# Self-driving room disinfection robot

**Who needs it**
- Hospitals and laboratories that now treat rooms by hand, at night.
- It drives itself, treats empty rooms with hydrogen peroxide mist and ultraviolet-C light, and filters the air while people are present.
- Specialist dealers sell and service it. Ward staff refill it and change its filter without tools.

**Targets**
- 150 robots a year.
- At most 750 mm long, 500 mm wide and 1,600 mm high when it travels between rooms.
- 72 kg empty, 80 kg with its 8 kg of liquid.
- Mist: at least 15 ml a minute in droplets of 5 microns or less, for six hours on one fill.
- Ultraviolet-C: at least 80 W of lamps, safe from knocks on the way, and never lit with a person in the room.
- Air: at least 100 m³/h through an H13 filter.
- Six hours away from the dock at 350 W, on 24 V.
- At least 0.4 m/s, and a stop within 0.25 m from full speed.
- Climbs and parks on 8 degree ramps, and crosses 20 mm door sills.
- Holds at least 1 litre of leaked liquid, clear of battery and electronics.
- Emergency stop to IEC 60204-1.

**Must fit**
- The dealers' charging dock: two sprung contacts 40 mm apart, 119 mm above the floor, 10 A.

**Cost and making**
- Works cost of at most €9,000.
- We are a sheet-metal and plastics workshop. No single tool may cost more than €4,000, and two assemblers build each robot.

## Design

**Ramps, sills and a heavy battery**

Six hours at 350 W is 2,100 Wh. A 25.6 V, 90 Ah lithium iron phosphate pack holds 2,304 Wh, but weighs 18 kg. As the pieces settle, my count comes to about 83 kg empty, not 72, so I size everything for 91 kg filled. I also take 2 g for jolts over sills, 100 N for a knock on a cover, 150 N on the handle and 150 N for someone leaning on anything that sticks out.

On 8 degrees, 91 kg pulls with 91 × 9.81 × sin 8° = 124 N. On two wheels of 87 mm radius that is 5.4 N m each to stand, and about 6.2 N m to climb with 2% rolling drag. A geared motor beside each wheel has only 54 mm between chassis wall and tyre, because the 164 mm wide battery lies between the wheels. So I buy hub motors: 8 N m rated, 20 N m peak, with a 7 N m parking brake.

Drive wheels in the middle with castors at both ends would turn in less room, but a sill under an end castor can lift the drive wheels. I put the drive wheels in front and two castors behind; in return the tail sweeps about 0.5 m from the drive axle. Each motor sits in a milled aluminium carrier that slides 20 mm on two 12 mm ground posts. If all the weight comes onto the drive wheels, 446 N acts 51 mm outboard. Each bush then takes 11 N m, or about 300 N at its ends, against 657 N rated. A 2 g jolt could double that to 600 N, too close for an estimate: the maker's moment rating must confirm the bushes, or they must grow. Two springs press each carrier down with about 350 N, against some 240 N on a level floor, so the nose doesn't dive in an ordinary stop.

The castors are the weak spot. A 75 mm wheel against a 20 mm edge needs √(37.5² − 17.5²)/17.5 = 1.9 times its load in push. With about a third of the weight on the castors that is some 560 N, and the motors peak at 2 × 20/0.087 = 460 N. A 125 mm castor would need far less, but its sweep would reach the battery's corner, 86 mm from the swivel. I drew the small ones, but 100 mm castors must replace them: √(50² − 30²)/30 = 1.33 times their load is some 400 N. They stand taller and sweep wider, so the swivels must go further back, the converters above them must move up, and the tail must lengthen.

**Lamps that travel shut**

Four 24 W lamps give 96 W. Lamps standing openly on the flanks would fit in 500 mm, but every door frame would threaten the glass. A sliding shutter 183 mm wide needs as much free panel beside it, and there is at most 145 mm. So each side gets a wing that folds outward about its foot. One lamp stays in a niche behind it; the other rides on the wing and faces up when the wing is down.

A worm gear motor drives a pinion and toothed sector at 4 to 1. The wing needs about 1.3 N m by my estimate. A friction limiter slips at 1.1 N m, or 4.4 N m at the wing: 11 N at the tip, 411 mm out, so a hand can fold it. The worm locks itself and needs no brake. A screw head in an arc slot ends the travel and must take a load on the open wing. The beam is the reflector itself, a 2 mm aluminium channel 80 by 25. With 150 N at the tip it carries 57 N m at its upper screws, about 90 MPa against a yield of 193. The stop screw is weaker: 150 × 411/44 = 1.4 kN on its head, 9 mm off the cheek, would bend a bare M6. Whether its clamped spacer saves it must be worked out, or a thicker screw fitted. The drive hangs under a 5 mm shelf.

Four body-heat sensors, the door switch and both wing switches gate a relay ahead of the lamp ballasts; the controller is a second channel. The shut wings are not light-tight, so the lamps burn only with both wings out.

**Mist from a constant depth**

Ultrasonic discs at 1.7 MHz make droplets of about 3 microns, but want a steady depth. In the tank the level would fall by most of its 192 mm. A pump therefore lifts liquid into a small basin, whose overflow keeps 27 mm over the discs and returns the rest. The pump gives 200 ml a minute; the discs take 20, and a 1.5 mm weep hole about 60, through which the basin empties after a run. Six hours at the 15 ml asked for take 5.4 litres. About 0.9 litre stays behind in basin and tank, so the 8 kg is enough; at the discs' full 20 ml it lasts just under six hours.

A small fan, breathing through its own duct, pushes the fog up a straight 50 mm riser to a closed funnel with an outlet on each side of the head. Condensate runs back down. Tank and basin stand over a stainless tray that roofs the battery. On a level floor it holds about 2.6 litres, and a pipe leads any more to the floor behind the battery. With the pipe's mouth 30 mm up, the tray would keep only half a litre nose up on 8 degrees. At 60 mm it keeps 0.7 litre behind the tank, 0.3 in front of it and 0.2 under and beside it, 1.2 in all. Nose down, the liquid stands 410 × tan 8° = 58 mm higher at the front wall than at the pipe, and would run over a 45 mm wall at about 1 litre. So that wall is 125 mm high, and the sides fall to 72 mm at the rear.

Room air enters through the door, passes a 160 by 240 mm cartridge and leaves through side vents by two 120 mm fans. I estimate 130 m³/h, or 21 mm/s through 1.7 m² of paper. A thumb screw lowers the cartridge off its seal.

**Tools under €4,000**

The shoulder cover is 619 by 412 by 238 mm, and a steel injection mould for it would break the tool limit many times over. The large covers are 3 mm ABS, vacuum formed and trimmed on a router, which asks for generous corners and leaning walls: 1.2 degrees on shoulder, nose and head. The chassis is laser-cut mild steel of 3 and 4 mm, welded and powder coated; the cabinet is 1.5 mm folded aluminium. Four 30 mm T-slot posts carry shelves and panels. A load-bearing skin would save them, but its panels could not then come off freely for service. Dowels in the posts set the heights, so two assemblers need no jig. Lenses are printed in resin, ducts and funnel are sintered in PA12, and the tank is rotationally moulded HDPE with 16 mm edge radii.

**Wires, stopping and building order**

The heavy power leads stay in the base. Leads for the upper units climb mostly in the dry front bay, and each wing's lamp lead loops beside its pivot. Stop buttons, bumper, floor sensors and brake lever open a two-channel safety relay. It drops lamps, fogger and wings at once and calls a stop at 0.8 m/s²; after 1 s the contactors open and the brakes fall in. From 0.52 m/s that takes 0.52²/1.6 = 0.17 m, so the floor sensors look 210 mm ahead of the wheels.

The chassis gets its wheels, battery and switchgear first, then tail and nose, then the posts. Tank, basin, lamp modules and air box follow; roof, deck and head go on as one, and the panels last. Filling and filter changes go through the rear door. The battery is a workshop job: it comes down through the floor with the robot lifted.

**Check against the brief**

- Size: met as drawn; 648 long over stop button and contacts, 440 wide with the wings shut, 1,420 high. That leaves 102 mm for the nose rollers and the longer tail; whether both fit must still be worked out. With the wings open it is about 1.2 m wide.
- Mass: missed; about 83 kg empty and 91 filled. Does the buyer accept this? A smaller battery would cost hours, a lighter chassis steadiness.
- Six hours on a fill: met at 15 ml a minute, with 5.4 of about 7.1 usable litres; just missed at the full 20 ml. Mist rate: 20 ml a minute at the discs; what leaves the head is to be tested, as are droplet size and the PA12's life in peroxide.
- Lamps: met, 96 W, shielded while the wings are shut; a 100 N knock is to be tested. So is the interlock, but its sensors see only 6 m and not behind furniture: how larger or crowded rooms are cleared must be worked out.
- Air: to be tested. The purifier stands while the robot fogs.
- Six hours at 350 W on 24 V: 6.6 h on paper with a new pack, to be tested. Converter losses and ageing may eat that tenth, so the pack must be sized with both.
- Speed: met, 0.52 m/s. Stop: 0.17 m worked out, to be tested with the relay's delay.
- Ramp: met on torque, 6.2 of 8 N m to climb and 5.4 of 7 to park; the tyres' grip is to be tested. An empty robot stopping downhill uses an estimated 77 of the 95 N m that keep its castors down, so nothing heavy may be added high up or in front.
- Sills: missed when a 20 mm sill is met slowly and square on. The castors can stall, and the drive wheels need a grip of √(87² − 67²)/67 = 0.83 at the edge. At full speed or at a slant: to be tested. A grip test on such an edge must pick the tyres; short of 0.83, the drive wheels must grow, and their motors' torque and brakes with them, or the castors stall again.
- Leaks above the tray: met on paper, with about 2.6 litres on a level floor and 1.2 nose up on 8 degrees. Nose down, the pipe takes over when the liquid stands 118 mm deep at the front wall, which holds 124, so that any more still leaves behind the battery. The drain hose hangs full below the tray, where nothing catches a leak: it needs a stopper in the tank or a catch tray.
- Emergency stop: laid out as category 1, to be tested. Both buttons still need the standard's yellow background.
- Dock: met; contacts 40 apart at 119 mm, 10 A.
- Refill and filter without tools: met; cap, door and thumb screw work by hand.
- Volume, cost and tool limit: not costed; quotes and a timed first build must settle them before release. Formed covers, laser-cut sheet, sawn profile and bought hub motors serve them.

One more hazard is open: with the brakes on, about 80 N on the handle lifts the castors. The brakes must be released before anyone pushes; a lever behind the door does it without power. But I count on 150 N there, so support rollers must go under the nose, clear of sills and ramps. Their reach has to be worked out for the downhill stop and for that push on a robot parked nose down at 8 degrees, tilted until the rollers touch, and may lengthen the nose.

**Tips forward, stalls at sills**

The model that follows still lacks the rollers, castors and tyres. All three hold up its release, as do the bushes, the stop screw, the battery's size, the clearing of larger or crowded rooms, the drain hose, the buttons' background and the quotes; the mass waits for the buyer.

design.py (build123d, millimetres) builds the pieces and their assembly, and ends with product, the parts list, where each made piece names the folder of its shop programs. Its other words: joins: how the copies of a body hold; rolls: how it runs on the floor; cables: drawn only; order: each copy with the way it comes from, and how far; show: about six seconds of the product at work; along: threaded on before the wire is fixed; yearly: how many are made in a year; spec: the ratings, loads, sizes and flows of such a product; tools: tool points with their payload. Part 1 of 6:

FILE: design.py
"""The front points to -x. Covers and chassis plates share the robot's origin, on the floor under the middle of the base."""

import functools
import math

from build123d import *


HEIGHT, HALF_WIDTH = 1420, 220
WALL = 3  # vacuum-formed ABS covers
SKIN = 1.5  # aluminium cabinet panels
EDGE_BREAK = 0.3  # cut edges that a hand meets on panels, door, handle and floor are broken by this; it is left undrawn
DRAFT = 1.2  # upright walls of formed covers lean by this
SIDES = (-1, 1)

# Dark nose and scanner notch
CLEARANCE = 61
NOSE_FRONT, NOSE_END, NOSE_HALF, NOSE_TOP, NOSE_R, NOSE_CHAMFER = -316, -75, 202, 220, 50, 10
NOTCH_BACK, NOTCH_TOP = -191, 269
LIGHT_Z0, LIGHT_Z1 = 102, 125  # corner slots: a lens fills one half, the other is an open slit
NOSE_LIGHT_X, NOSE_LIGHT_Y, TAIL_LIGHT_X = -258, 120, 276
SCANNER_X, SCANNER_D, SCANNER_Z = -227, 61, 165
BUMPER_TRAVEL, BUMPER_PLAY, MOUNT_D, MOUNT_H, MOUNT_PLATE, MOUNT_STUD, MOUNT_TAP = 5, 0.5, 15, 15, 1.5, 6, 5  # the nose floats on rubber as the bumper
BUMPER_SWITCH_AT, BUMPER_SWITCH_SIZE = (-291, 58), (28, 20, 16)
FLOOR_TAB_AT, FLOOR_TAB_SIZE, FLOOR_TAB_ANGLE, FLOOR_SENSOR_UP = (-266, 150), (36, 28), 40, 22  # each floor sensor looks 210 ahead of its wheel
FLOOR_TAB_GAP = 6  # beside each tab, for the cutter that breaks the edges

# Shoulder
SHOULDER_X0, SHOULDER_X1, SHOULDER_HALF, SHOULDER_R = -313.5, 305.5, 206, 48
SHOULDER_RIM, SHOULDER_SKIRT, SHOULDER_TOP = 154, 215, 392
SHOULDER_KNEE, KNEE_R, FALL = 103, 133, 36  # where the top turns down to the tail, and at what angle
SHOULDER_CHAMFER = (15, 30)  # in, down
SHOULDER_EDGE = [(NOTCH_BACK, NOTCH_TOP), (NOTCH_BACK, SHOULDER_SKIRT), (170, SHOULDER_SKIRT), (254, SHOULDER_RIM)]
SERVICE_NOTCH = (-60, 100, 280)  # behind each pod, for the fuses and the wheel driver: x0, x1, top
SHOULDER_WELL = (-262, 250, 158, 30)  # opening under the cabinet: x0, x1, half width, radius
FRONT_STOP_Z, REAR_STOP_Z = 346, 585

# Side pods
POD_RIM, POD_WRAP, POD_END, POD_R, POD_WRAP_X = 206.5, 186, 314, 40, 297
POD_BASE = (-195.5, 68, 297, 98)  # outline at the rim: front, bottom, top, knee
POD_FACE = (-178.5, 88, 289, 95.5)  # outline of the flat face
POD_KNEE_R = 110
POD_PAD = 0.5  # depth of the bonding pads inside
POD_STUDS, POD_STUD_D, POD_STUD_HOLE = [(-95, 235), (125, 240)], 6, 12  # they hold each pod's top to the shoulder
RING_X, RING_Z, RING_D, DISC_D = -78, 188.5, 188, 174

# Cabinet
CABINET_X0, CABINET_X1, CABINET_HALF = -289, 278, 185
SEAM_X0, SEAM_X1, SEAM_GAP, FRONT_R, REAR_R = -222, 220, 0.75, 60, 53
SLOPE, EAVES_Z = 7.3, 1244  # the top edge's slope, and its height at x = 0
VENTS, VENT_X, VENT_Z, VENT_PITCH, VENT_W, VENT_H = 31, -31, 1135, 10.9, 5.5, 110
BEZEL_Z, BEZEL_SIZE = 429.5, (130, 72, 4)  # depth camera's surround
DECK_X, DECK_L, DECK_H, DECK_PROUD, DECK_DRAFT = -5, 561, 26, 20, 3
DECK_GAP, DECK_SEAL_W, NECK_SEAL_T, NECK_SEAL_LAP = 4, 5, 10, 10  # foam shuts the deck's rim and the neck's opening
SCREEN_X, SCREEN_SIZE = -222, (100, 165)  # 7 inch touch screen
REAR_CAMERA_Z, BUTTON_Y, BUTTON_Z = 301, 45, 1150  # rear depth camera; reset and brake release under the handle
PRESENCE_Z, PRESENCE_L = 1115, 70  # front and rear presence sensors

# Rear trim, dark facing and door
TRIM_X, TRIM_W, TRIM_T = 161, 31, 10
TRIM_TOP, TRIM_FOOT = 1198, 530  # outer edges carried on to x = 0
HANDLE_X, HANDLE_R, HANDLE_POST_Y = 311, 80, 80
SILL_X, FACING_T = 290, 3
DOOR_HALF, DOOR_Z0, DOOR_Z1, DOOR_GAP, DOOR_LIP = 108, 625, 1075, 2, 24

# Lamp capsules
CAPSULE_X, CAPSULE_Z = 14, 784.5
CAPSULE_W, CAPSULE_H, CAPSULE_R, CAPSULE_CHAMFER = 183, 533, 80, 22.5
CAPSULE_RIM, CAPSULE_FACE = 177, 210
RECESS_GAP, RECESS_BEVEL, RECESS_LAND, RECESS_T, RECESS_SILL = 2, 7, 8, 10, 572
SPLIT_Z, SPLIT_GAP, TONGUE = 603, 2, (54, 42, 15)  # tongue: half width at its root and tip, depth
STRIP_Z, STRIP_L, STRIP_W = 806.5, 260, 13

# Head
HEAD_X, HEAD_L, HEAD_W, HEAD_R = -4, 332, 260, 70
HEAD_Z0, HEAD_Z1, HEAD_SEAM, HEAD_CHAMFER = 1277, 1287, 0.6, 19
HEAD_FRAME_Z, HEAD_FRAME_T, HEAD_FRAME_W = HEAD_Z1 - HEAD_SEAM + 0.1, 12, 12
BAND_Z0, BAND_Z1, BAND_X0, BAND_X1 = 1302, 1375, 84, 44  # the band's end at its lower and upper edge
EYE_X0, EYE_X1, EYE_Z0, EYE_Z1, SLIT_Z1 = -155, -98, 1332, 1358, 1347
GLAZING_T, HEAD_LENS_D = 2, 12  # clear sheet behind the sensor slit
OUTLET_X, OUTLET_Z, OUTLET_L, OUTLET_W = 4, 1408, 96, 10
NECK_X, NECK_L, NECK_W, NECK_R, NECK_T = 8, 180, 120, 15, 3
COLLAR_OUT, COLLAR_TOP, COLLAR_HALF = 14, 1305, 100

# Wheels
WHEEL_X, WHEEL_Y, WHEEL_R, TYRE_W, HUB_R = -136, 170, 87, 45, 51
CASTOR_X, CASTOR_Y, CASTOR_R, CASTOR_TRAIL, CASTOR_H = 182, 115, 37.5, 30, 100

# Chassis
PLATE, FLOOR_T = 3, 4
FLOOR_TOP, FLOOR_HALF, FLOOR_X0, FLOOR_X1 = CLEARANCE + FLOOR_T, 197.5, NOSE_FRONT + WALL + BUMPER_TRAVEL, 305
WALL_Y, WALL_FLANGE, BULKHEAD_X = 90, 124, -189
CHASSIS_TOP = SHOULDER_TOP - WALL
BRIDGE_SPAN, BRIDGE_HALF, CASTOR_WELL, CASTOR_PITCH = 148, 160, 142, (61.5, 51.5)
BATTERY_X, BATTERY_SIZE = -37, (280, 164, 235)
BAY_LENGTH, BAY_FIT, CRADLE_TOP = BATTERY_SIZE[0] + 4, 0.25, 95  # the cradle is the hatch: unplugged, the battery comes out through the floor on it
BATTERY_PLUG_AT, BATTERY_PLUG_SIZE, BATTERY_SOCKET = (50, 156), (52, 28, 45), (44, 20, 15)
JACK_POINTS, JACK_POINT_D = [(-248, 106), (86, 106)], 10  # beside the walls, for the pins of the workshop's lift
CLAMP_X, CLAMP_W, PAD_T, PAD_SQUEEZE = -75, 50, 5, 1.5
TAIL_X, TAIL_HALF, CONTACT_Z, CONTACT_PITCH, CONTACT_OUT = 311, 184, 119, 40, 322
TAIL_SWITCH_Y, TAIL_SOCKET_Y, RANGER_Y, TAIL_FITTING_Z = 80, 115, 166, 108
TAIL_SOCKET_D, TAIL_SOCKET_COLLAR, TAIL_SOCKET_DEEP = 20, 24, 24  # GX20 socket for the charger's 10 A
BRACKET_T, BRACKET_W, POD_BRACKET_X, POD_SCREW_Y, NOSE_SCREW_IN = 2, 30, (45, 245), 182, 19
DRIVER_AT, DRIVER_SIZE = (20, 232), (126, 97, 31)
CONTACTOR_X, CONTACTOR_Z, CONTACTOR_SIZE = (45, -25), 112, (40, 36, 60)
ISOLATOR_AT, ISOLATOR_SIZE, ISOLATOR_SUNK, ISOLATOR_KNOB = (-118, 110), (44, 40, 36), 10, 36  # in the tail panel: y, z
FUSE_AT, FUSE_SIZE = (-25, 155), (40, 24, 24)
CONVERTER_AT, WORK_CONVERTER_SIZE, LOGIC_CONVERTER_SIZE = (175, 158), (74, 74, 32), (64, 57, 22)
SAFETY_AT, SAFETY_SIZE = (20, 125), (100, 45, 75)
POWER_AT, POWER_SIZE = (20, 218), (150, 110)
POWER_PLUGS = {"battery": (62, -8), "loop": (49, -27), "trunk": (14, -46), "dock": (-65, 8), "socket": (-65, -12), "pilot": (-22, 16),
               "safety": (68, 33), "bumper": (17, 13), "floor": (32, 13), "brakes": (-8, -40), "driver": (-7, -18), "handle": (18, 33), "status": (42, 33),
               "scanner": (56, 44), "front stop": (40, 44), "lights": (24, 44), "computer": (8, 44), "rear stop": (-12, 44), "switch": (-34, 42)}

# Suspension
GUIDE_Y, GUIDE_PITCH, GUIDE_D, GUIDE_TOP, TRAVEL, BUFFER_T = 119, 92, 12, 205, 20, 15
AXLE_D, AXLE_SLOT, AXLE_FLAT, CAP_PITCH, CAP_T, CAP_W = 16, 16.1, 7, 36, 10, 30
BUSH_D, CARRIER_SIZE = 21, (124, 32, 57)  # LM12LUU linear bushes
CARRIER_Z = FLOOR_TOP + BUFFER_T + 0.3
SPRING_WIRE, SPRING_D, SPRING_COILS, SPRING_FREE = 3, 28, 7, 90
SEAT_T = 1.5
SPRING_Z = CARRIER_Z + CARRIER_SIZE[2] + SEAT_T
BRAKE_IN, BRAKE_ARM, BRAKE_ANCHOR = 28.5, 45, 40  # each brake's leads and release arm lie so far inboard of its tyre's middle
BRAKE_LEVER_AT, BRAKE_LEVER_SIZE, BRAKE_LEVER_L = (168, -97), (60, 22, 30), 70  # on the shelf, behind the door

# Frame
POST, POST_Y, POST_TOP, POST_CORE, POST_TAP = 30, 135, 1192, 6.8, 22
POST_X = (SEAM_X0 + SKIN + POST / 2, SEAM_X1 - SKIN - POST / 2)
SLOT_W, SLOT_LIP, SLOT_ROOM, SLOT_DEEP = 8.2, 2.2, 16.5, 9  # 30 series profile, slot 8
BAY_X0, BAY_X1, BAY_HALF = POST_X[0] + POST / 2, POST_X[1] - POST / 2, POST_Y - POST / 2
FLANGE_Z, FLANGE_Y, PANEL_POST_Z = (400, 1155), 157, (440, 1120)
PIN_D, PIN_HOLE, PIN_OUT, PANEL_PIN_Z = 4, 3.98, 10, 475  # dowels in the posts set the heights of all that the slot nuts clamp
PANEL_SCREW_Y, HANDLE_SCREW_Z, SPEAKER_Y = 108, 1180, 92
SHELF_Z, SHELF_T, SHELF_BEND, SHELF_LIP, SHELF_SCREW_Z = 670, 5, 6.5, 708, 693  # it carries the wings, and 150 N on a tip
TRAY_T, TRAY_Z0, TRAY_Z1 = 2, 715, 1035
COMPUTER_Z, COMPUTER_SIZE, CONTROL_Z, CONTROL_SIZE = 965, (140, 110, 40), 820, (200, 120)
CONTROL_PLUGS = {**{name: (u, -46) for name, u in (("level", -44), ("pump", -28), ("atomiser", -10), ("mist fan", 8), ("supply", 44))},
                 "right wing": (-64, -38), "door": (26, -38), "left wing": (64, -38), "logic": (30, -14), "right shut": (-76, -5), "leak": (-54, -4), "left shut": (52, 4),
                 "right lamps": (64, 32), "left lamps": (85, 32), **{f"{name} presence": (-92 + 12 * k, 36) for k, name in enumerate(("right", "rear", "left", "front"))},
                 **{name: (u, 48) for name, u in (("eyes", -62), ("right fan", -44), ("ioniser", -32), ("left fan", -20), ("link", 40))}}
BOARD_T, BOARD_LIFT, BOARD_EDGE = 1.6, 10, 5
ROOF_T, ROOF_TOP, ROOF_SCREW_Z, ROOF_LIP, DECK_POST_X, DECK_POST_Y, DECK_POST_D = 2, 1197, 1177, 10, (-150, 165), 130, 20
DEPTH_CAMERA, NECK_PORT_Z, ANTENNA_AT, ANTENNA_SIZE = (90, 25, 25), 18, (-110, 130), (40, 20, 3)

# Air purifier
AIR_Z, AIR_TOP, AIR_HALF, AIR_EAR, AIR_SCREW_Z, AIR_GLAND_D = 1050, 1193, 173, 17.5, 1130, 12  # the ears back the vent collars
AIR_FAN, AIR_FAN_Z = (120, 25, 105), 1132  # frame, depth, screw pitch
FILTER_X, FILTER_D, FILTER_H, FILTER_PORT, IONISER_X = 122, 160, 240, 100, -130
STIRRUP_T, STIRRUP_BEND, STIRRUP_W, STIRRUP_Y, STIRRUP_FOOT = 4, 5, 40, 83, 21
JACK_L, JACK_DROP, FILTER_PLATE_D = 30, 14, 150  # with the jack screw backed off, the filter drops off its seal and slides out of the door
VENT_COLLAR_T, VENT_COLLAR_Z = 6, 1133
SEAL_T, ROOF_SEAL_T, FILTER_SEAL_T, FILTER_GAP = 6.4, 3, 6, 4  # each foam seal is squeezed by about a third
FILTER_Z = AIR_Z - FILTER_GAP - FILTER_H
STIRRUP_Z = FILTER_Z - PLATE - JACK_DROP

# Fogger
TANK_X, TANK_SIZE, TANK_R, TANK_WALL = 85, (250, 194, 200), 16, 4
DRIP_X0, DRIP_X1, DRIP_T, DRIP_FRONT, DRIP_REAR = -185, 270, 1, 125, 72  # the front wall tops the spill pipe's mouth even nose down on 8 degrees
TANK_PAD_X, TANK_PAD, TANK_PAD_SQUEEZE = (-5, 130), (30, 160, 4), 0.5  # the strap squeezes the pads
SPILL_AT, SPILL_D, SPILL_UP, LEAK_AT = (232, -38), 12, 60, (-120, 30)  # the tray holds 2.6 l, or 1.2 l nose up on 8 degrees; more runs to the floor, behind the battery
DRAIN_AT, DRAIN_Z, DRAIN_D, DRAIN_BORE, DRAIN_SHANK = (170, -70), 119, 13, 9, 12
TANK_Z = CHASSIS_TOP + DRIP_T + TANK_PAD[2]
TANK_TOP = TANK_Z + TANK_SIZE[2]
STRAP_X, STRAP_W, STRAP_FOOT_Y = 45, 25, 142
FILLER_AT, FILLER_D, SPOUT_KNEE, SPOUT_L, SPOUT_ANGLE, LEVEL_AT = (165, 38), 44, 21, 88, 45, (110, 58)
BASIN_X, BASIN_SIZE, BASIN_R, BASIN_DEPTH, HOOD_DEPTH, BASIN_FLANGE, BASIN_DRAFT = -32, (176, 110), 24, 76, 100, 20, 3
GASKET_T = 2
BASIN_TOP = SHELF_Z + SHELF_T + WALL
BASIN_FLOOR, HOOD_TOP = BASIN_TOP - BASIN_DEPTH, BASIN_TOP + GASKET_T + HOOD_DEPTH
ATOMISER_X, OVERFLOW_X, OVERFLOW_D, LIQUID_Z, WEEP_D = -72, 5, 16, 654, 1.5
ATOMISER_Z = BASIN_FLOOR + WALL + GASKET_T
MIST_FAN, MIST_FAN_X = (60, 25, 50), -70
INTAKE_MOUTH, INTAKE_EARS, INTAKE_LAND, INTAKE_GAP, INTAKE_BEND, SPIGOT_L = (50, 80), 112, 6, 4, 55, 25  # the mist fan breathes through a front grille of its own
RISER_D, RISER_WALL, PILLAR_D = 50, 2, 16
STUB_UP, HOOD_LIFT, SLEEVE_WALL, SLEEVE_LAP, CLAMP_BAND = 25, 100, 3, 20, 9  # with its sleeve off, the hood lifts clear of the atomiser
SPREADER_Z, SPREADER_L, SPREADER_WALL, SPREADER_KNEE, FUNNEL_Z = 1336, 108, 2, 1399, 1362
OUTLET_SEAL, OUTLET_GAP = (23, 16, 3), 2  # width, opening and thickness of the foam round each outlet
PUMP_AT, PUMP_PITCH, HOSE_Z, HOSE_D, HOSE_BORE, HOSE_BEND, SUCTION_Y, INLET_Y = (106, -22), 44, 660, 9, 6, 18, -70, 26

# Wing drive and lamps
PIVOT_Y, PIVOT_Z, PIVOT_D, WING_SWING = 195, 640, 8, 90
MODULE, SECTOR_TEETH, PINION_TEETH, BACKLASH = 1.5, 80, 20, 0.15
PINION_Y = PIVOT_Y - MODULE * (SECTOR_TEETH + PINION_TEETH) / 2
CHEEK_X, CHEEK_R, CHEEK_T, KNUCKLE_X0, KNUCKLE_X1, SECTOR_T = 45, 9.5, 5, -38, 32, 6
KNUCKLE_T, KNUCKLE_DOWN, KNUCKLE_UP, PIVOT_SPACER = 16, 10, 40, 3.5
SECTOR_SCREWS, SECTOR_HOLE, SECTOR_TAP = (15, 32), 5.3, 14  # M5, so far up from the pivot
PINION_FACE, PINION_BORE, LIMITER_D, LIMITER_HUB, LIMITER_NUT, LIMITER_SLIP = 7, 14, 25, 6, 12, 1.1  # it slips at so many N m
STOP_R, STOP_HEAD, STOP_PLAY, STOP_SPACER = 44, 10, 0.4, 6  # a screw's head runs in an arc slot of the sector
WORM_BOX, WORM_END, WORM_PITCH, WORM_TAP = (58, 40, 33), 18, (48, 30), 8
REFLECTOR_T, REFLECTOR_DEEP, REFLECTOR_Z = 2, 25, (PIVOT_Z - 12, 1015)
REFLECTOR_Y = CAPSULE_FACE - WALL - REFLECTOR_T
NICHE_HALF, NICHE_Z0, NICHE_Z1, NICHE_SCREW_X = 99, 674, 1044, 60
SOCKET_Z, LAMP_L, CLIP_Z, LAMP_LIFT, SOCKET_PITCH = 697, 317, 985, 8, 60  # 2G11 lamp, 24 W
BALLAST_AT, BALLAST_SIZE = (-62, 850), (130, 42, 28)
CAP_SCREW_Z, NICHE_GLAND = 552, (-36, 742)
NICHE_SENSOR, NICHE_TAB_Y = (56, 182, 1000), 90  # the presence sensor looks out once the wing is down
SHUT_Z, REED_SIZE, MAGNET_SIZE = 940, (30, 12, 6), (20, 6, 3)
NICHE_MOUTH = CABINET_HALF - SKIN - RECESS_T - 1

# Door pivots
DOOR_PIVOT, DOOR_SWING, PIVOT_BLOCK, CATCH_Z = (272, 84), 138, (12, 30, 12), 745
CATCH_Y, CATCH_SIZE, STRIKE_T, DOOR_GRIP, GRIP_SIZE = -91, (40, 14, 16), 1, (-70, 830), (25, 60, 22)

CLINCH = {3: (4.2, 6.3, 1.5), 4: (5.4, 7.9, 2), 5: (6.4, 8.7, 2), 6: (8.7, 11, 4)}  # self-clinching nuts: hole, body, height
STANDOFF_D = {3: 4.2, 4: 7.1}  # self-clinching standoffs, and their holes

# Hole patterns; each point lies on the face that the screw's head bears on
CASTOR_SCREWS = [(CASTOR_X + a * CASTOR_PITCH[0] / 2, s * CASTOR_Y + b * CASTOR_PITCH[1] / 2, CASTOR_H - 2.5) for s in SIDES for a in SIDES for b in SIDES]
GUIDES = [(WHEEL_X + a * GUIDE_PITCH / 2, s * GUIDE_Y) for s in SIDES for a in SIDES]
SPRING_BRIDGE_SCREWS = [(WHEEL_X + a * 20, 184) for a in SIDES]
CLAMP_SCREWS = [(CLAMP_X + a * 13, 322) for a in SIDES]
CRADLE_SCREWS = [(x, 79) for x in (-40, 25, 90)]
TOP_SCREWS = [(x, s * 111, CHASSIS_TOP) for x in (-165, -10, 165) for s in SIDES]
SHOULDER_SCREWS = [(x, s * 170, SHOULDER_TOP) for x in (-170, 30) for s in SIDES]
POSTS = [(x, s * POST_Y) for s in SIDES for x in POST_X]
STRAP_SCREWS = [(STRAP_X, s * (STRAP_FOOT_Y - 12), CHASSIS_TOP + SKIN) for s in SIDES]
SCANNER_SCREWS = [(SCANNER_X + a * 28, b * 28, SCANNER_Z + 4) for a in SIDES for b in SIDES]
CEILING_SCREWS = [(BULKHEAD_X - SKIN, s * 140, NOTCH_TOP + 16) for s in SIDES]
TAIL_SCREWS = [(276, k * 149, FLOOR_TOP + BRACKET_T) for k in (-1, 0, 1)]
NOSE_BRACKETS = [(NOSE_FRONT + WALL, -70, 180), (NOSE_FRONT + WALL, 70, 180), (-246, WALL - NOSE_HALF, 270), (-246, NOSE_HALF - WALL, 90)]  # at the wall, facing
NOSE_SCREWS = [(x - NOSE_SCREW_IN * round(math.cos(math.radians(a))), y - NOSE_SCREW_IN * round(math.sin(math.radians(a))), CLEARANCE) for x, y, a in NOSE_BRACKETS]
POD_SCREWS = [(x, s * POD_SCREW_Y, CLEARANCE) for s in SIDES for x in POD_BRACKET_X]
BASIN_SCREWS = [(BASIN_X + x, s * (BASIN_SIZE[1] / 2 + 12)) for x in (-80, 0, 80) for s in SIDES]
PUMP_SCREWS = [(PUMP_AT[0] + a * PUMP_PITCH / 2, PUMP_AT[1], SHELF_Z - 3) for a in SIDES]
DRIVE_SCREWS = [(a * 34, y) for a in SIDES for y in (84, 103)]
FILTER_SCREWS = [(FILTER_X + a * 10, s * (STIRRUP_Y + 18), AIR_Z - STIRRUP_T) for a in SIDES for s in SIDES]
LAMP_POINTS = [(-SOCKET_PITCH / 2, SOCKET_Z), (SOCKET_PITCH / 2, SOCKET_Z), (0, CLIP_Z)]
NECK_TIES = [(NECK_X + a * (NECK_L / 2 - 8.5), b * (NECK_W / 2 - 8.5)) for a in SIDES for b in SIDES]
NECK_WAYS = [(NECK_X, 0, RISER_D + 4), (NECK_X - 58, 0, 20)]  # riser and cables
CABLE_SLOTS = {"top": (70, 24), "shelf": (150, 26), "tray": (200, 24)}
TOP_SLOT_AT, SHELF_SLOT_X, TRAY_SLOT_Z = (-15, 140), -168, TRAY_Z0 + 20
EAR = 6  # from a module's case to the screws in its ears


# ---------------------------------------------------------------- drawing helpers

X, Y, Z = Vector(1, 0, 0), Vector(0, 1, 0), Vector(0, 0, 1)
CUT, KEEP = Mode.SUBTRACT, Mode.INTERSECT
FAR = 1500


def tan(degrees):
    return math.tan(math.radians(degrees))


def polar(radius, degrees):
    return radius * math.cos(math.radians(degrees)), radius * math.sin(math.radians(degrees))


def rounded_path(points, radii, closed=False):
    """Lines and arcs through the points; each corner is rounded by its radius."""
    stops, edges = [], []
    for k, (p, r) in enumerate(zip(points, radii)):
        if not r or not closed and k in (0, len(points) - 1):
            stops.append((p, None, p))
            continue
        back, on = (points[k - 1] - p).normalized(), (points[(k + 1) % len(points)] - p).normalized()
        half = math.radians(back.get_angle(on)) / 2
        stops.append((p + back * (r / math.tan(half)), p + (back + on).normalized() * (r / math.sin(half) - r), p + on * (r / math.tan(half))))
    for k, (a, mid, b) in enumerate(stops):
        if mid is not None:
            edges.append(Edge.make_three_point_arc(a, mid, b))
        ahead = stops[(k + 1) % len(stops)][0]
        if (closed or k + 1 < len(stops)) and (ahead - b).length > 1e-6:
            edges.append(Edge.make_line(b, ahead))
    return edges


def trace(*corners, closed=False):
    """A flat wire through corners (x, y) or (x, y, radius)."""
    return Wire(rounded_path([Vector(*c[:2]) for c in corners], [c[2] if len(c) > 2 else 0 for c in corners], closed))


def outline(*corners):
    """A flat face with those corners."""
    face = Face(trace(*corners, closed=True))
    return face if face.normal_at().Z > 0 else -face


def symmetric(*corners):
    """A face that is mirrored about its first axis; the corners give one half."""
    return outline(*corners, *[(c[0], -c[1], *c[2:]) for c in corners[::-1]])


def rectangle(x0, x1, y0, y1, r=0):
    return outline((x0, y0, r), (x1, y0, r), (x1, y1, r), (x0, y1, r))


def centred(x, y, w, h, r=0):
    return rectangle(x - w / 2, x + w / 2, y - h / 2, y + h / 2, r)


def disc(x, y, d):
    return Face(Wire.make_circle(d / 2, Plane((x, y, 0))))


def strip(t, *corners):
    """Section of a bent sheet. The corners lie on one face, the metal is to their left; a third number is the inside radius, else t."""
    points = [Vector(*c[:2]) for c in corners]
    lefts = [Z.cross(b - a).normalized() for a, b in zip(points, points[1:])]
    near, far = [], []
    for k, (p, c) in enumerate(zip(points, corners)):
        a, b = lefts[max(k - 1, 0)], lefts[min(k, len(lefts) - 1)]
        q, r, turn = p + (a + b) * (t / (1 + a.dot(b))), c[2] if len(c) > 2 else t, a.cross(b).Z
        radii = (0, 0) if abs(turn) < 1e-9 else (r + t, r) if turn > 0 else (r, r + t)
        near.append((p.X, p.Y, radii[0]))
        far.append((q.X, q.Y, radii[1]))
    return outline(*near, *far[::-1])


def along_x(face, x0, x1, mode=Mode.ADD):
    """Extrudes a face drawn in (y, z)."""
    extrude(Plane.YZ.offset(x0) * face, amount=x1 - x0, dir=X, mode=mode)


def along_y(face, y0, y1, mode=Mode.ADD):
    """Extrudes a face drawn in (x, z)."""
    extrude(Plane.XZ.offset(-y0) * face, amount=y1 - y0, dir=Y, mode=mode)


def along_z(face, z0, z1, mode=Mode.ADD, draft=0):
    """Extrudes a face drawn in (x, y)."""
    extrude(Plane.XY.offset(z0) * face, amount=z1 - z0, dir=Z, taper=draft, mode=mode)


def rods(points, d, way, length, mode=Mode.ADD):
    """Cylinders that start at the points."""
    add([Solid.make_cylinder(d / 2, length, Plane(p, z_dir=way)) for p in points], mode=mode)


def holes(points, d, way, depth):
    rods(points, d, way, depth, CUT)


def turned(*corners, mode=Mode.ADD):
    """Revolves corners (radius, z) about z."""
    revolve(Plane.XZ * outline(*corners), Axis.Z, mode=mode)


def rolled(path, t, side_view):
    """Sheet that stands on a plan path (its outer face, metal to the inside), cut square to itself where the side view ends."""
    blank = Shell([Face.extrude(edge, Z * FAR) for edge in path.edges()])
    window = Solid.extrude(Plane.XZ.offset(FAR / 2) * side_view, Y * FAR)
    sheet = Shell([piece for face in blank.faces() for piece in face.intersect(window).faces()])
    return min((Solid.thicken(sheet, depth) for depth in (t, -t)), key=lambda solid: solid.bounding_box().size.Y)


def pan(x0, x1, half, z0, z1, t, ear=0):
    """A tray folded from one blank; its sides may run on past x0 as ears. The corners are welded tight; the beads are left out."""
    relief, gap = 2 * t + 1, 0.2
    along_x(strip(t, (-half, z1), (-half, z0), (half, z0), (half, z1)), x0 + relief, x1 - relief)
    along_y(strip(t, (x0, z1), (x0, z0), (x1, z0), (x1, z1)), relief - half, half - relief)
    for x, y, reach in ((x0, -half, half - (t + gap if ear else 0)), (x1 - t, half - t, half)):
        along_z(rectangle(x, x + t, -reach, reach), z0 + relief, z1)
        along_z(rectangle(x0 - ear if ear else x0 + t + gap, x1 - t - gap, y, y + t), z0 + relief, z1)


def mirrored(part):
    """The other side's piece."""
    with BuildPart() as other:
        add(mirror(part, Plane.XZ, mode=Mode.PRIVATE))
    return other.part


def place(point, way=Z, x=None):
    """The place of a piece whose z axis points that way."""
    return Plane(origin=point, x_dir=x, z_dir=way).location


def eaves(x, z=EAVES_Z):
    """A point on a line that rises as the deck does."""
    return x, z + x * tan(SLOPE)


def falling(x, z):
    """A point on a line that falls as the shoulder does."""
    return x, z - x * tan(FALL)


def shoulder_line(down):
    """The shoulder's top in side view, front to rear, lowered square to itself."""
    knee, top = SHOULDER_KNEE - down * tan(FALL / 2), SHOULDER_TOP - down
    return [(-400, top), (knee, top, KNEE_R - down), falling(380, top + knee * tan(FALL))]


# ---------------------------------------------------------------- base covers

@functools.cache
def nose_body(inset=0, low=CLEARANCE, end=NOSE_END):
    """The nose as a solid, less that much all round."""
    i = inset + (low - CLEARANCE) * tan(DRAFT)
    with BuildPart() as body:
        along_z(rectangle(NOSE_FRONT + i, end + 80, i - NOSE_HALF, NOSE_HALF - i, NOSE_R - i), low, NOSE_TOP - inset, draft=DRAFT)
        chamfer(body.edges().group_by(Axis.Z)[-1], NOSE_CHAMFER - inset * (2 - math.sqrt(2)))
    return body.part


NOSE_OPENING = symmetric((SCANNER_X - 33 - BUMPER_TRAVEL, 34, 34), (NOTCH_BACK, 34), (NOTCH_BACK, 184, 6), (NOSE_END + 20, 184))
NOSE_SLOT = rectangle(NOSE_LIGHT_Y, NOSE_HALF + 20, LIGHT_Z0, LIGHT_Z1, 6)


def make_nose():
    with BuildPart() as nose:
        add(nose_body())
        add(nose_body(WALL), mode=CUT)
        split(bisect_by=Plane.YZ.offset(NOSE_END), keep=Keep.BOTTOM)
        along_z(NOSE_OPENING, NOSE_TOP - 2 * WALL, NOSE_TOP, CUT)
        for slot in (NOSE_SLOT, NOSE_SLOT.mirror(Plane.YZ)):
            along_x(slot, NOSE_FRONT, NOSE_LIGHT_X, CUT)
    return nose.part


@functools.cache
def make_nose_light_right():
    middle = (LIGHT_Z0 + LIGHT_Z1) / 2
    with BuildPart() as lens:
        add(nose_body(0.5))
        diagonal = Plane((0, 0, 0), (1, 1, 0), (1, -1, 0))  # the lens goes in across the corner
        near, far = (NOSE_FRONT + 5.5 + NOSE_LIGHT_Y) / math.sqrt(2), (NOSE_LIGHT_X + NOSE_HALF - 5.5) / math.sqrt(2)
        extrude(diagonal * outline((near, middle), (far, middle), (far, LIGHT_Z1 - 0.3), (near, LIGHT_Z1 - 0.3, 6)), amount=-FAR, mode=KEEP)
        with BuildPart():  # flange, bonded behind the wall
            add(nose_body(WALL))
            along_x(rectangle(NOSE_LIGHT_Y - 22, NOSE_HALF, middle, LIGHT_Z1 + 8), NOSE_FRONT, NOSE_LIGHT_X + 6, KEEP)
        add(nose_body(WALL + 2), mode=CUT)
    return lens.part


def make_nose_light_left():
    return mirrored(make_nose_light_right())


def shoulder_prism(inset, down, low):
    i = inset + (low - SHOULDER_RIM) * tan(DRAFT)
    with BuildPart() as prism:
        along_z(rectangle(SHOULDER_X0 + i, SHOULDER_X1 - i, i - SHOULDER_HALF, SHOULDER_HALF - i, SHOULDER_R - i), low, SHOULDER_TOP + 10, draft=DRAFT)
        along_y(outline(*shoulder_line(down), (380, 0), (-400, 0)), -FAR, FAR, KEEP)
    crown = [f for f in prism.faces() if f.normal_at().Z > 0.5]
    rim = [e for e in Compound(crown).edges() if sum(e in f.edges() for f in crown) == 1]
    return prism.part, crown, sorted(rim, key=lambda e: math.atan2((e @ 0.5).Y + 1e-3, (e @ 0.5).X))


@functools.cache
def shoulder_body(inset=0, low=SHOULDER_RIM):
    """The shoulder as a solid: leaning walls, a falling top, and a broad chamfer ruled between the two."""
    across, down = SHOULDER_CHAMFER
    lean = math.degrees(math.atan(across / down))
    walls, lid, crease = shoulder_prism(inset, down + inset * 1.3 * tan(lean / 2), low)
    _, top, edge = shoulder_prism(across + inset * 1.2 * tan(45 - lean / 2), inset, low)
    band = [Face.make_surface_from_curves(a, b if (a % 0.5).dot(b % 0.5) > 0 else b.reversed()) for a, b in zip(crease, edge)]
    return Solid(Shell([*(f for f in walls.faces() if f not in lid), *band, *top])).fix()


FRONT_STOP_X = SHOULDER_X0 + (FRONT_STOP_Z - SHOULDER_RIM) * tan(DRAFT)
FRONT_STOP = place((FRONT_STOP_X, 0, FRONT_STOP_Z), (-1, 0, tan(DRAFT)), Y)
WELL = rectangle(*SHOULDER_WELL[:2], -SHOULDER_WELL[2], *SHOULDER_WELL[2:])
POD_SOCKETS = [place((x, s * (SHOULDER_HALF - (z - SHOULDER_RIM) * tan(DRAFT)), z), (0, s, tan(DRAFT)), X) for s in SIDES for x, z in POD_STUDS]


def make_shoulder():
    with BuildPart() as shoulder:
        add(shoulder_body())
        add(shoulder_body(WALL, SHOULDER_RIM - 5), mode=CUT)
        along_y(outline((-400, NOTCH_TOP), *SHOULDER_EDGE, (SHOULDER_EDGE[-1][0] + 10 / tan(FALL), SHOULDER_RIM - 10), (-400, SHOULDER_RIM - 10)), -FAR, FAR, CUT)
        along_y(rectangle(*SERVICE_NOTCH[:2], 0, SERVICE_NOTCH[2]), -FAR, FAR, CUT)
        along_z(WELL, NOTCH_TOP, HEIGHT, CUT)
        holes(SHOULDER_SCREWS, 6.6, -Z, 2 * WALL)
        with Locations(FRONT_STOP):
            Cylinder(16.2 / 2, 4 * WALL, mode=CUT)
        with Locations(*POD_SOCKETS):
            Cylinder(POD_STUD_HOLE / 2, 4 * WALL, mode=CUT)
    return shoulder.part


def pod_outline(y, front, low, high, knee):
    r = (high - low) / 2
    tail = falling(345, high + knee * tan(FALL))
    return Plane.XZ.offset(-y) * outline((front, low, r), (tail[0], low), tail, (knee, high, POD_KNEE_R + high - POD_BASE[2]), (front, high, r))


@functools.cache
def pod_body(inset=0, rim=POD_WRAP):
    """The right pod as a solid: a bevelled pad whose tail wraps round the corner."""
    rise = HALF_WIDTH - POD_RIM

    def section(y):
        row = []
        for base, face, way in zip(POD_BASE[:3], POD_FACE[:3], (1, 1, -1)):
            slant = abs(face - base) / rise
            bevel, skirt = inset * math.hypot(1, slant) + (y - POD_RIM) * slant, inset + (y - POD_RIM) * tan(2) - 0.5 * slant
            row.append(base + way * max(skirt, bevel))
        return pod_outline(y, *row, POD_BASE[3] + (row[2] - POD_BASE[2]) * tan(FALL / 2))

    def plan(z, back):
        r, x, y = POD_R - inset - back, POD_END - inset - back, HALF_WIDTH + 0.5 - inset - back
        return Plane.XY.offset(z) * outline((-250, 150), (x, 150), (x, y, r), (-250, y))

    with BuildPart() as body:
        creases = sorted({POD_RIM - 0.5 - mitre * inset for mitre in (0.27, 0.53)})
        loft([section(y) for y in (rim, *creases, HALF_WIDTH - inset)], ruled=True)
        crease = POD_FACE[1] + inset * 0.25
        loft([plan(crease - 26, 13), plan(crease, 0), plan(POD_BASE[2] + 10, 0)], ruled=True, mode=KEEP)
    return body.part


POD_PADS = [centred(x, FLOOR_TOP + 52, BRACKET_W + 5, 52, 6) for x in POD_BRACKET_X] + [centred(*POD_STUDS[1], 24, 24, 6)]


@functools.cache
def make_side_pod_right():
    with BuildPart() as pod:
        add(pod_body())
        add(pod_body(WALL, POD_WRAP - 5), mode=CUT)
        along_z(rectangle(-FAR, POD_WRAP_X, 0, POD_RIM), 0, FAR, CUT)
        along_y(disc(RING_X, RING_Z, RING_D), 0, FAR, CUT)
        for pad in POD_PADS:
            along_y(pad, HALF_WIDTH - WALL, HALF_WIDTH - WALL + POD_PAD, CUT)
        along_y(rectangle(TAIL_LIGHT_X, POD_END + 20, LIGHT_Z0, LIGHT_Z1, 6), 0, FAR, CUT)
    return pod.part


def make_side_pod_left():
    return mirrored(make_side_pod_right())


@functools.cache
def make_tail_light_right():
    middle, centre = (LIGHT_Z0 + LIGHT_Z1) / 2, (POD_END - POD_R, HALF_WIDTH + 0.5 - POD_R)
    with BuildPart() as lens:
        along_z(disc(*centre, 2 * POD_R - 1), LIGHT_Z0 + 0.3, middle)
        along_y(outline((TAIL_LIGHT_X + 0.3, LIGHT_Z0 + 0.3, 6), (FAR, LIGHT_Z0 + 0.3), (FAR, middle), (TAIL_LIGHT_X + 0.3, middle)), 0, FAR, KEEP)
        with BuildPart():  # flange, bonded behind the wall
            along_z(disc(*centre, 2 * (POD_R - WALL - 0.1)), LIGHT_Z0 - 8, middle)
            split(bisect_by=Plane.XZ.offset(WALL - HALF_WIDTH), keep=Keep.TOP)
        along_z(disc(*centre, 2 * (POD_R - WALL - 2)), LIGHT_Z0 - 5, FAR, CUT)  # leaves a shelf for the lamp
        along_z(rectangle(TAIL_LIGHT_X + 0.3, FAR, POD_WRAP, HALF_WIDTH - 0.2), 0, FAR, KEEP)
    return lens.part


def make_tail_light_left():
    return mirrored(make_tail_light_right())


def make_light_ring():
    with BuildPart() as ring:
        along_z(disc(0, 0, RING_D + 8), -WALL, 0)
        along_z(disc(0, 0, DISC_D - 44), -WALL, 0, CUT)
    return ring.part


def make_side_disc():
    with BuildPart() as plate:
        along_z(disc(0, 0, DISC_D), 0, WALL)
    return plate.part


# ---------------------------------------------------------------- cabinet

def cabinet_side_view():
    """What the cabinet's panels fill: from 1 mm over the shoulder to the eaves."""
    return outline(*shoulder_line(-1), eaves(380), eaves(-400))


def capsule(grow, x=0):
    """The capsule's outline in side view, that much larger."""
    return centred(x, CAPSULE_Z, CAPSULE_W + 2 * grow, CAPSULE_H + 2 * grow, CAPSULE_R + grow)


def bent_in(seam, way, reach):
    """Section of a panel's return flange at a seam; the panel runs that way from it, on the right side."""
    corners = [(seam + way * (2 * SKIN + 1), CABINET_HALF), (seam, CABINET_HALF), (seam, reach)]
    return strip(SKIN, *corners[::way])


def bend_relief(seam):
    return rectangle(seam - 2 * SKIN - 1, seam + 2 * SKIN + 1, FLANGE_Z[0] - 2, FLANGE_Z[1] + 2)


FRONT_SCREWS, REAR_SCREWS = ([(x, s * PANEL_SCREW_Y, z) for s in SIDES for z in PANEL_POST_Z] for x in (CABINET_X0, CABINET_X1))
BUTTONS = [(CABINET_X1, s * BUTTON_Y, BUTTON_Z) for s in SIDES]
PRESENCE_POINTS = [(x, 0, PRESENCE_Z) for x in (CABINET_X0, CABINET_X1)]


@functools.cache
def make_side_panel_right():
    inner = CABINET_HALF - SKIN
    with BuildPart() as panel:
        along_y(cabinet_side_view(), inner, CABINET_HALF)
        along_z(rectangle(SEAM_X0 + SEAM_GAP, SEAM_X1 - SEAM_GAP, 0, FAR), 0, FAR, KEEP)
        for seam, way in ((SEAM_X0, 1), (SEAM_X1, -1)):
            along_y(bend_relief(seam), 0, FAR, CUT)
            along_z(bent_in(seam, way, POST_Y - 11), *FLANGE_Z)
            holes([(seam, POST_Y, z) for z in PANEL_POST_Z], 5.5, X * way, SKIN)
        along_x(rectangle(0, POST_Y + PIN_D, PANEL_PIN_Z - PIN_D / 2 - 0.2, PANEL_PIN_Z + PIN_D / 2), -FAR, FAR, CUT)  # the panel hangs on two dowels
        with BuildSketch(Plane.XZ.offset(-CABINET_HALF)):
            add(capsule(RECESS_GAP + RECESS_BEVEL, CAPSULE_X))
            with Locations((VENT_X, VENT_Z)), GridLocations(VENT_PITCH, 0, VENTS, 1):
                RectangleRounded(VENT_W, VENT_H, 1)
        extrude(amount=SKIN, mode=CUT)
    return panel.part


def make_side_panel_left():
    return mirrored(make_side_panel_right())


def end_panel(seam, end, r, clear=0.5):
    """A panel that wraps round one end of the cabinet, with a return flange so far clear of each seam."""
    way = 1 if end > seam else -1
    start, h = seam + way * SEAM_GAP, CABINET_HALF
    with BuildPart() as panel:
        add(rolled(trace((start, -h), (end, -h, r), (end, h, r), (start, h)), SKIN, cabinet_side_view()))
        along_y(bend_relief(seam + way * clear), -FAR, FAR, CUT)
        flange = bent_in(seam + way * clear, way, FLANGE_Y)
        for section in (flange, flange.mirror(Plane.XZ)):
            along_z(section, *FLANGE_Z)
    return panel.part


def make_front_panel():
    with BuildPart() as panel:
        add(end_panel(SEAM_X0, CABINET_X0, FRONT_R))
        holes(FRONT_SCREWS, 3.4, X, SKIN)  # four screws free the panel in front of the boards
        with BuildSketch(Plane.YZ.offset(CABINET_X0)):  # grilles for the speaker and the mist fan's intake
            with Locations((0, COMPUTER_Z)), GridLocations(2 * SPEAKER_Y, 7, 2, 11):
                SlotOverall(44, 4)
        extrude(amount=SKIN, mode=CUT)
        holes([PRESENCE_POINTS[0]], 16.2, X, SKIN)
        along_x(centred(0, BEZEL_Z, DEPTH_CAMERA[0] + 4, DEPTH_CAMERA[1] + 4, 3), CABINET_X0, CABINET_X0 + SKIN, CUT)
    return panel.part


DOORWAY = rectangle(-DOOR_HALF, DOOR_HALF, DOOR_Z0, DOOR_Z1, 3)


def make_rear_surround():
    with BuildPart() as panel:
        add(end_panel(SEAM_X1, CABINET_X1, REAR_R))
        along_x(DOORWAY, CABINET_X1 - SKIN, CABINET_X1, CUT)
        holes([(CABINET_X1, 0, REAR_STOP_Z)], 22.3, -X, SKIN)  # 22 mm control station, IEC 60947-5-1
        holes(HANDLE_POSTS, 6.6, -X, SKIN)
        holes(REAR_SCREWS, 4.5, -X, SKIN)
        holes(BUTTONS + PRESENCE_POINTS[1:], 16.2, -X, SKIN)
        along_x(centred(0, REAR_CAMERA_Z, DEPTH_CAMERA[0] - 6, DEPTH_CAMERA[1] - 6, 4), CABINET_X1 - SKIN, CABINET_X1, CUT)
    return panel.part


def trim_outline(inset, x0=-FAR, x1=330):
    """Side view of the rear trim's outer edge, or of a line that far inside it."""
    x, top, foot = TRIM_X + inset, TRIM_TOP - inset / math.cos(math.radians(SLOPE)), TRIM_FOOT + inset / math.cos(math.radians(FALL))
    face = outline((*eaves(x, top), 58 - inset), (*falling(x, foot), 58 - inset), falling(340, foot), eaves(340, top))
    return face.intersect(rectangle(x0, x1, 0, FAR)).faces()[0]


def rear_path(out, start=SEAM_X1 + 0.5):
    """The rear surround's outer face in plan, that much further out."""
    h, x = CABINET_HALF + out, CABINET_X1 + out
    return trace((start, -h), (x, -h, REAR_R + out), (x, h, REAR_R + out), (start, h))


def make_rear_facing():
    with BuildPart() as facing:
        add(rolled(rear_path(FACING_T), FACING_T, trim_outline(TRIM_W + 1.5)))
        along_x(DOORWAY, CABINET_X1, CABINET_X1 + FACING_T, CUT)
        holes([(CABINET_X1, 0, REAR_STOP_Z)], 22.3, X, FACING_T)
        holes(REAR_SCREWS, 9, X, FACING_T)  # screw heads and button collars lie sunk in it
        holes(BUTTONS + PRESENCE_POINTS[1:], 20, X, FACING_T)
    return facing.part


def make_side_inlay():
    with BuildPart() as inlay:
        along_y(trim_outline(TRIM_W + 0.3, x1=SEAM_X1 - 2), CABINET_HALF, CABINET_HALF + FACING_T)
    return inlay.part


TRIM_CHAMFER = 6


@functools.cache
def make_trim_rail_right():
    with BuildPart() as rail:
        along_y(trim_outline(0), CABINET_HALF, CABINET_HALF + TRIM_T)
        chamfer([e for e in rail.edges().group_by(Axis.Y)[-1] if e.center().X < 329], TRIM_CHAMFER)
        along_y(trim_outline(TRIM_W, x1=335), 0, FAR, CUT)
        split(bisect_by=Plane.YZ.offset(SEAM_X1 - 0.5), keep=Keep.BOTTOM)
    return rail.part


def make_trim_rail_left():
    return mirrored(make_trim_rail_right())


HANDLE_POSTS = [(CABINET_X1, s * HANDLE_POST_Y, eaves(HANDLE_X - 18, TRIM_TOP - TRIM_W / 2)[1]) for s in SIDES]
HANDLE_SCREWS = [(HANDLE_X, y, z) for _, y, z in HANDLE_POSTS]


def make_handle():
    h, r, low = CABINET_HALF + TRIM_T + 0.3, HANDLE_R + TRIM_T, TRIM_TOP - TRIM_W
    with BuildPart() as handle:
        path = trace((SEAM_X1, -h), (HANDLE_X, -h, r), (HANDLE_X, h, r), (SEAM_X1, h))
        add(rolled(path, TRIM_T, outline(eaves(200, low), eaves(330, low), eaves(330, TRIM_TOP), eaves(200, TRIM_TOP))))
        with Locations(*[place(p, X) for p in HANDLE_SCREWS]):
            CounterSinkHole(6.6 / 2, 13.6 / 2, TRIM_T, 90)
    return handle.part


@functools.cache
def make_sill_right():
    """The trim's lower run: a band on the surround, with a drip lip that falls to the rear."""
    start, top = SEAM_X1 + 0.5, TRIM_FOOT + (TRIM_W - 1) / math.cos(math.radians(FALL))

    def plan(out, end):
        return symmetric((start, CABINET_HALF + out), (end, CABINET_HALF + out, REAR_R + out))

    def band(low, high):
        return outline(falling(200, low), falling(330, low), falling(330, high), falling(200, high))

    with BuildPart() as sill:
        along_z(plan(FACING_T, CABINET_X1 + FACING_T), 0, FAR)
        along_y(band(TRIM_FOOT, top), -FAR, FAR, KEEP)
        with BuildPart():
            along_z(plan(FACING_T + 2, SILL_X), 0, FAR)
            along_y(band(TRIM_FOOT - 3, TRIM_FOOT + 1), -FAR, FAR, KEEP)
        along_z(symmetric((200, CABINET_HALF), (CABINET_X1, CABINET_HALF, REAR_R)), 0, FAR, CUT)
        split(bisect_by=Plane.XZ.offset(-0.2), keep=Keep.BOTTOM)  # the halves meet in the middle
    return sill.part


def make_sill_left():
    return mirrored(make_sill_right())

def make_camera_bezel():
    w, h, t = BEZEL_SIZE
    with BuildPart() as bezel:
        along_z(centred(0, 0, w, h, 12), 0, t)
        chamfer(bezel.edges().group_by(Axis.Z)[-1], t - 1)
        along_z(centred(0, 0, DEPTH_CAMERA[0] - 6, DEPTH_CAMERA[1] - 6, 4), 0, t, CUT)
    return bezel.part


DECK_AT = Pos(DECK_X, 0, eaves(DECK_X)[1] + DECK_PROUD - DECK_H) * Rot(0, -SLOPE, 0)


def on_deck(x):
    """Where a place along the robot lies along the deck's top."""
    return (x - DECK_X + DECK_H * math.sin(math.radians(SLOPE))) / math.cos(math.radians(SLOPE))


def inside_skins(inset, x0=CABINET_X0 + SKIN, x1=CABINET_X1 - SKIN):
    """The cabinet's inside in plan, less that much all round."""
    i = SKIN + inset
    return symmetric((x1 - inset, CABINET_HALF - i, REAR_R - i), (x0 + inset, CABINET_HALF - i, FRONT_R - i))


@functools.cache
def deck_body(inset=0, low=0):
    i = inset + low * tan(DECK_DRAFT)
    with BuildPart() as body:
        along_z(inside_skins(DECK_GAP + i, -DECK_L / 2 - DECK_GAP, DECK_L / 2 + DECK_GAP), low, DECK_H - inset, draft=DECK_DRAFT)
        fillet(body.edges().group_by(Axis.Z)[-1], 4 - inset * 2 / WALL)
    return body.part


NECK_FRONT, HEAD_TAIL = on_deck(NECK_X - NECK_L / 2 - 2), on_deck(HEAD_X + HEAD_L / 2 - 1)


def head_opening(grow=0):
    """The deck's opening for the neck and the head's tail, that much larger."""
    neck, tail, step = NECK_W / 2 + 1 + grow, HEAD_W / 2 - 2 + grow, HEAD_TAIL - HEAD_R - 4 - grow
    return symmetric((NECK_FRONT - grow, neck, NECK_R + grow), (step, neck, 4), (step, tail, 4), (HEAD_TAIL + grow, tail, HEAD_R - 2 + grow))


DECK_OPENINGS = [head_opening(), centred(on_deck(SCREEN_X), 0, SCREEN_SIZE[0] + 1, SCREEN_SIZE[1] + 1, 4)]


def make_deck():
    with BuildPart() as deck:
        add(deck_body())
        add(deck_body(WALL), mode=CUT)
        for opening in DECK_OPENINGS:
            along_z(opening, 0, DECK_H, CUT)
    return deck.part


def make_deck_seal():
    """A 6 mm strip round the deck's skirt, drawn as the four panels squeeze it, by a third; what runs off the deck goes down outside."""
    low, top = EAVES_Z - 0.5 - DECK_SEAL_W, EAVES_Z - 0.5
    with BuildPart() as seal:
        along_z(inside_skins(-0.7), 0, FAR)
        along_y(outline(eaves(-400, low), eaves(400, low), eaves(400, top), eaves(-400, top)), -FAR, FAR, KEEP)
        add(DECK_AT * deck_body(), mode=CUT)
    return seal.part


def make_neck_seal():
    """Floors the deck's opening from below, and hugs the neck."""
    with BuildPart() as seal:
        along_z(head_opening(NECK_SEAL_LAP), -NECK_SEAL_T, 0)
        along_z(centred(on_deck(NECK_X) - 1, 0, NECK_L - 2, NECK_W - 3, NECK_R - 1), -NECK_SEAL_T, 0, CUT)
    return seal.part


# ---------------------------------------------------------------- lamp capsules, drawn for the right side about their own middle in x

@functools.cache
def capsule_body(inset=0, rim=CAPSULE_RIM):
    crease, mitre = CAPSULE_FACE - CAPSULE_CHAMFER, inset * tan(22.5)
    rows = [(rim, (crease - rim) * tan(2) - inset), (crease - mitre, -inset), (CAPSULE_FACE - inset, -CAPSULE_CHAMFER - mitre)]
    with BuildPart() as body:
        loft([Plane.XZ.offset(-y) * capsule(grow) for y, grow in rows], ruled=True)
    return body.part


def split_line(up):
    """The joint between wing and lower cap, raised by that much."""
    root, tip, depth = TONGUE
    z, shift = SPLIT_Z + up, up * 0.5
    half = [(tip - shift, z - depth, 5), (root - shift, z, 5), (CAPSULE_W / 2 + 15, z)]
    return [(-c[0], *c[1:]) for c in half[::-1]] + half


def capsule_part(up, far):
    edge = split_line(up)
    with BuildPart() as part:
        add(capsule_body())
        add(capsule_body(WALL, CAPSULE_RIM - 5), mode=CUT)
        along_y(outline(*edge, (edge[-1][0], far), (edge[0][0], far)), 0, FAR, KEEP)
    return part.part


LAMP_WINDOW = centred(0, STRIP_Z, STRIP_W, STRIP_L, STRIP_W / 2)


def make_wing_cover():
    with BuildPart() as cover:
        add(capsule_part(SPLIT_GAP / 2, FAR))
        along_y(LAMP_WINDOW, 0, FAR, CUT)
    return cover.part


def make_lower_cap():
    return capsule_part(-SPLIT_GAP / 2, 0)


def make_lamp_window():
    with BuildPart() as window:
        along_z(centred(0, 0, STRIP_W - 0.4, STRIP_L - 0.4, STRIP_W / 2 - 0.2), 0, WALL)
    return window.part


BEZEL_FACE = CABINET_HALF - SKIN
BEZEL_WAY = outline(*[(s * (CAPSULE_W / 2 + RECESS_GAP), z, r) for s, z, r in
                      ((-1, SPLIT_Z - 4, 0), (-0.9, RECESS_SILL, 6), (0.9, RECESS_SILL, 6), (1, SPLIT_Z - 4, 0),
                       (1, CAPSULE_Z + CAPSULE_H / 2 + RECESS_GAP, CAPSULE_R + RECESS_GAP), (-1, CAPSULE_Z + CAPSULE_H / 2 + RECESS_GAP, CAPSULE_R + RECESS_GAP))])


def make_capsule_bezel():
    with BuildPart() as bezel:
        along_y(capsule(RECESS_GAP + RECESS_BEVEL + RECESS_LAND), BEZEL_FACE - RECESS_T, BEZEL_FACE)
        loft([Plane.XZ.offset(RECESS_BEVEL - BEZEL_FACE) * capsule(RECESS_GAP), Plane.XZ.offset(-BEZEL_FACE) * capsule(RECESS_GAP + RECESS_BEVEL)], ruled=True, mode=CUT)
        along_y(BEZEL_WAY, 0, FAR, CUT)
        holes([(0, BEZEL_FACE, CAP_SCREW_Z)], 5.5, -Y, RECESS_T)
    return bezel.part


# ---------------------------------------------------------------- head

def head_plan(inset):
    return centred(HEAD_X, 0, HEAD_L - 2 * inset, HEAD_W - 2 * inset, HEAD_R - inset)


def head_lean(z):
    return (z - HEAD_Z1) * tan(DRAFT)


@functools.cache
def head_body(inset=0, low=HEAD_Z1):
    with BuildPart() as body:
        along_z(head_plan(inset + head_lean(low)), low, HEIGHT - inset, draft=DRAFT)
        chamfer(body.edges().group_by(Axis.Z)[-1], HEAD_CHAMFER - inset * (2 - math.sqrt(2)))
    return body.part


BAND = outline((-200, BAND_Z0), (BAND_X0, BAND_Z0, 5.5), (BAND_X1, BAND_Z1, 35), (-200, BAND_Z1))
OUTLET = centred(OUTLET_X, OUTLET_Z, OUTLET_L, OUTLET_W, OUTLET_W / 2)


def make_head_shell():
    with BuildPart() as shell:
        add(head_body())
        add(head_body(WALL), mode=CUT)
        for opening in (BAND, OUTLET):
            along_y(opening, -FAR, FAR, CUT)
    return shell.part


def head_dish_body(inset=0, rim=HEAD_Z1 - HEAD_SEAM):
    with BuildPart() as body:
        loft([Plane.XY.offset(z) * head_plan(HEAD_Z1 - z + inset * math.sqrt(2)) for z in (HEAD_Z0 + inset, rim)], ruled=True)
    return body.part


def make_head_dish():
    with BuildPart() as dish:
        add(head_dish_body())
        add(head_dish_body(WALL), mode=CUT)
        holes([(x, y, HEAD_Z0) for x, y in NECK_TIES], 5.5, Z, WALL)
        for x, y, d in NECK_WAYS:
            holes([(x, y, HEAD_Z0)], d, Z, WALL)
    return dish.part


VISOR_Z0, VISOR_Z1 = HEAD_FRAME_Z + HEAD_FRAME_T, BAND_Z1 + 8
VISOR_INSET = WALL + head_lean(VISOR_Z1)
HEAD_CAMERA = place((HEAD_X - HEAD_L / 2 + VISOR_INSET + WALL + GLAZING_T, 0, (EYE_Z0 + SLIT_Z1) / 2), X, Y)
EYE = outline((EYE_X0, EYE_Z0), (EYE_X1 + 3, EYE_Z0, 5), (EYE_X1 - 3, EYE_Z1, 12), (EYE_X0, EYE_Z1, 8))


def make_head_frame():
    """Bonded inside the shell's rim and under the visor's foot; it seats on the dish, and shuts the seam."""
    inset = WALL + head_lean(VISOR_Z0)
    with BuildPart() as frame:
        along_z(head_plan(inset), 0, HEAD_FRAME_T)
        along_z(head_plan(inset + HEAD_FRAME_W), 0, HEAD_FRAME_T, CUT)
    return frame.part


def make_visor():
    x, h, r, end = HEAD_X - HEAD_L / 2 + VISOR_INSET, HEAD_W / 2 - VISOR_INSET, HEAD_R - VISOR_INSET, BAND_X0 + 4
    slit = rectangle(-250, EYE_X0 + 5, EYE_Z0, SLIT_Z1)
    with BuildPart() as visor:
        add(rolled(trace((end, -h), (x, -h, r), (x, h, r), (end, h)), WALL, rectangle(-200, 200, VISOR_Z0, VISOR_Z1).cut(EYE, slit).faces()[0]))
        for s in SIDES:  # webs across the sensor slit
            along_x(centred(s * (h - r - 5), (EYE_Z0 + SLIT_Z1) / 2, 4, SLIT_Z1 - EYE_Z0), x, x + WALL)
    return visor.part


def make_visor_glazing():
    """Keeps the fog out of the sensor slit, from eye to eye; the camera's lens fills its hole."""
    inset = VISOR_INSET + WALL
    x, h, r = HEAD_X - HEAD_L / 2 + inset, HEAD_W / 2 - inset, HEAD_R - inset
    with BuildPart() as glazing:
        add(rolled(trace((x + r, -h), (x, -h, r), (x, h, r), (x + r, h)), GLAZING_T, rectangle(-200, EYE_X0 - 3, EYE_Z0 - 8, SLIT_Z1 + 8)))
        holes([HEAD_CAMERA.position], HEAD_LENS_D + 0.2, -X, GLAZING_T)
    return glazing.part


@functools.cache
def make_eye_lens_right():
    with BuildPart() as lens:
        along_z(head_plan(VISOR_INSET + WALL), EYE_Z0 - 5, EYE_Z1 + 5)
        along_z(head_plan(VISOR_INSET + WALL + 2), 0, FAR, CUT)
        along_z(rectangle(EYE_X0 - 1, EYE_X1 + 28, 0, FAR), 0, FAR, KEEP)
    return lens.part


def make_eye_lens_left():
    return mirrored(make_eye_lens_right())
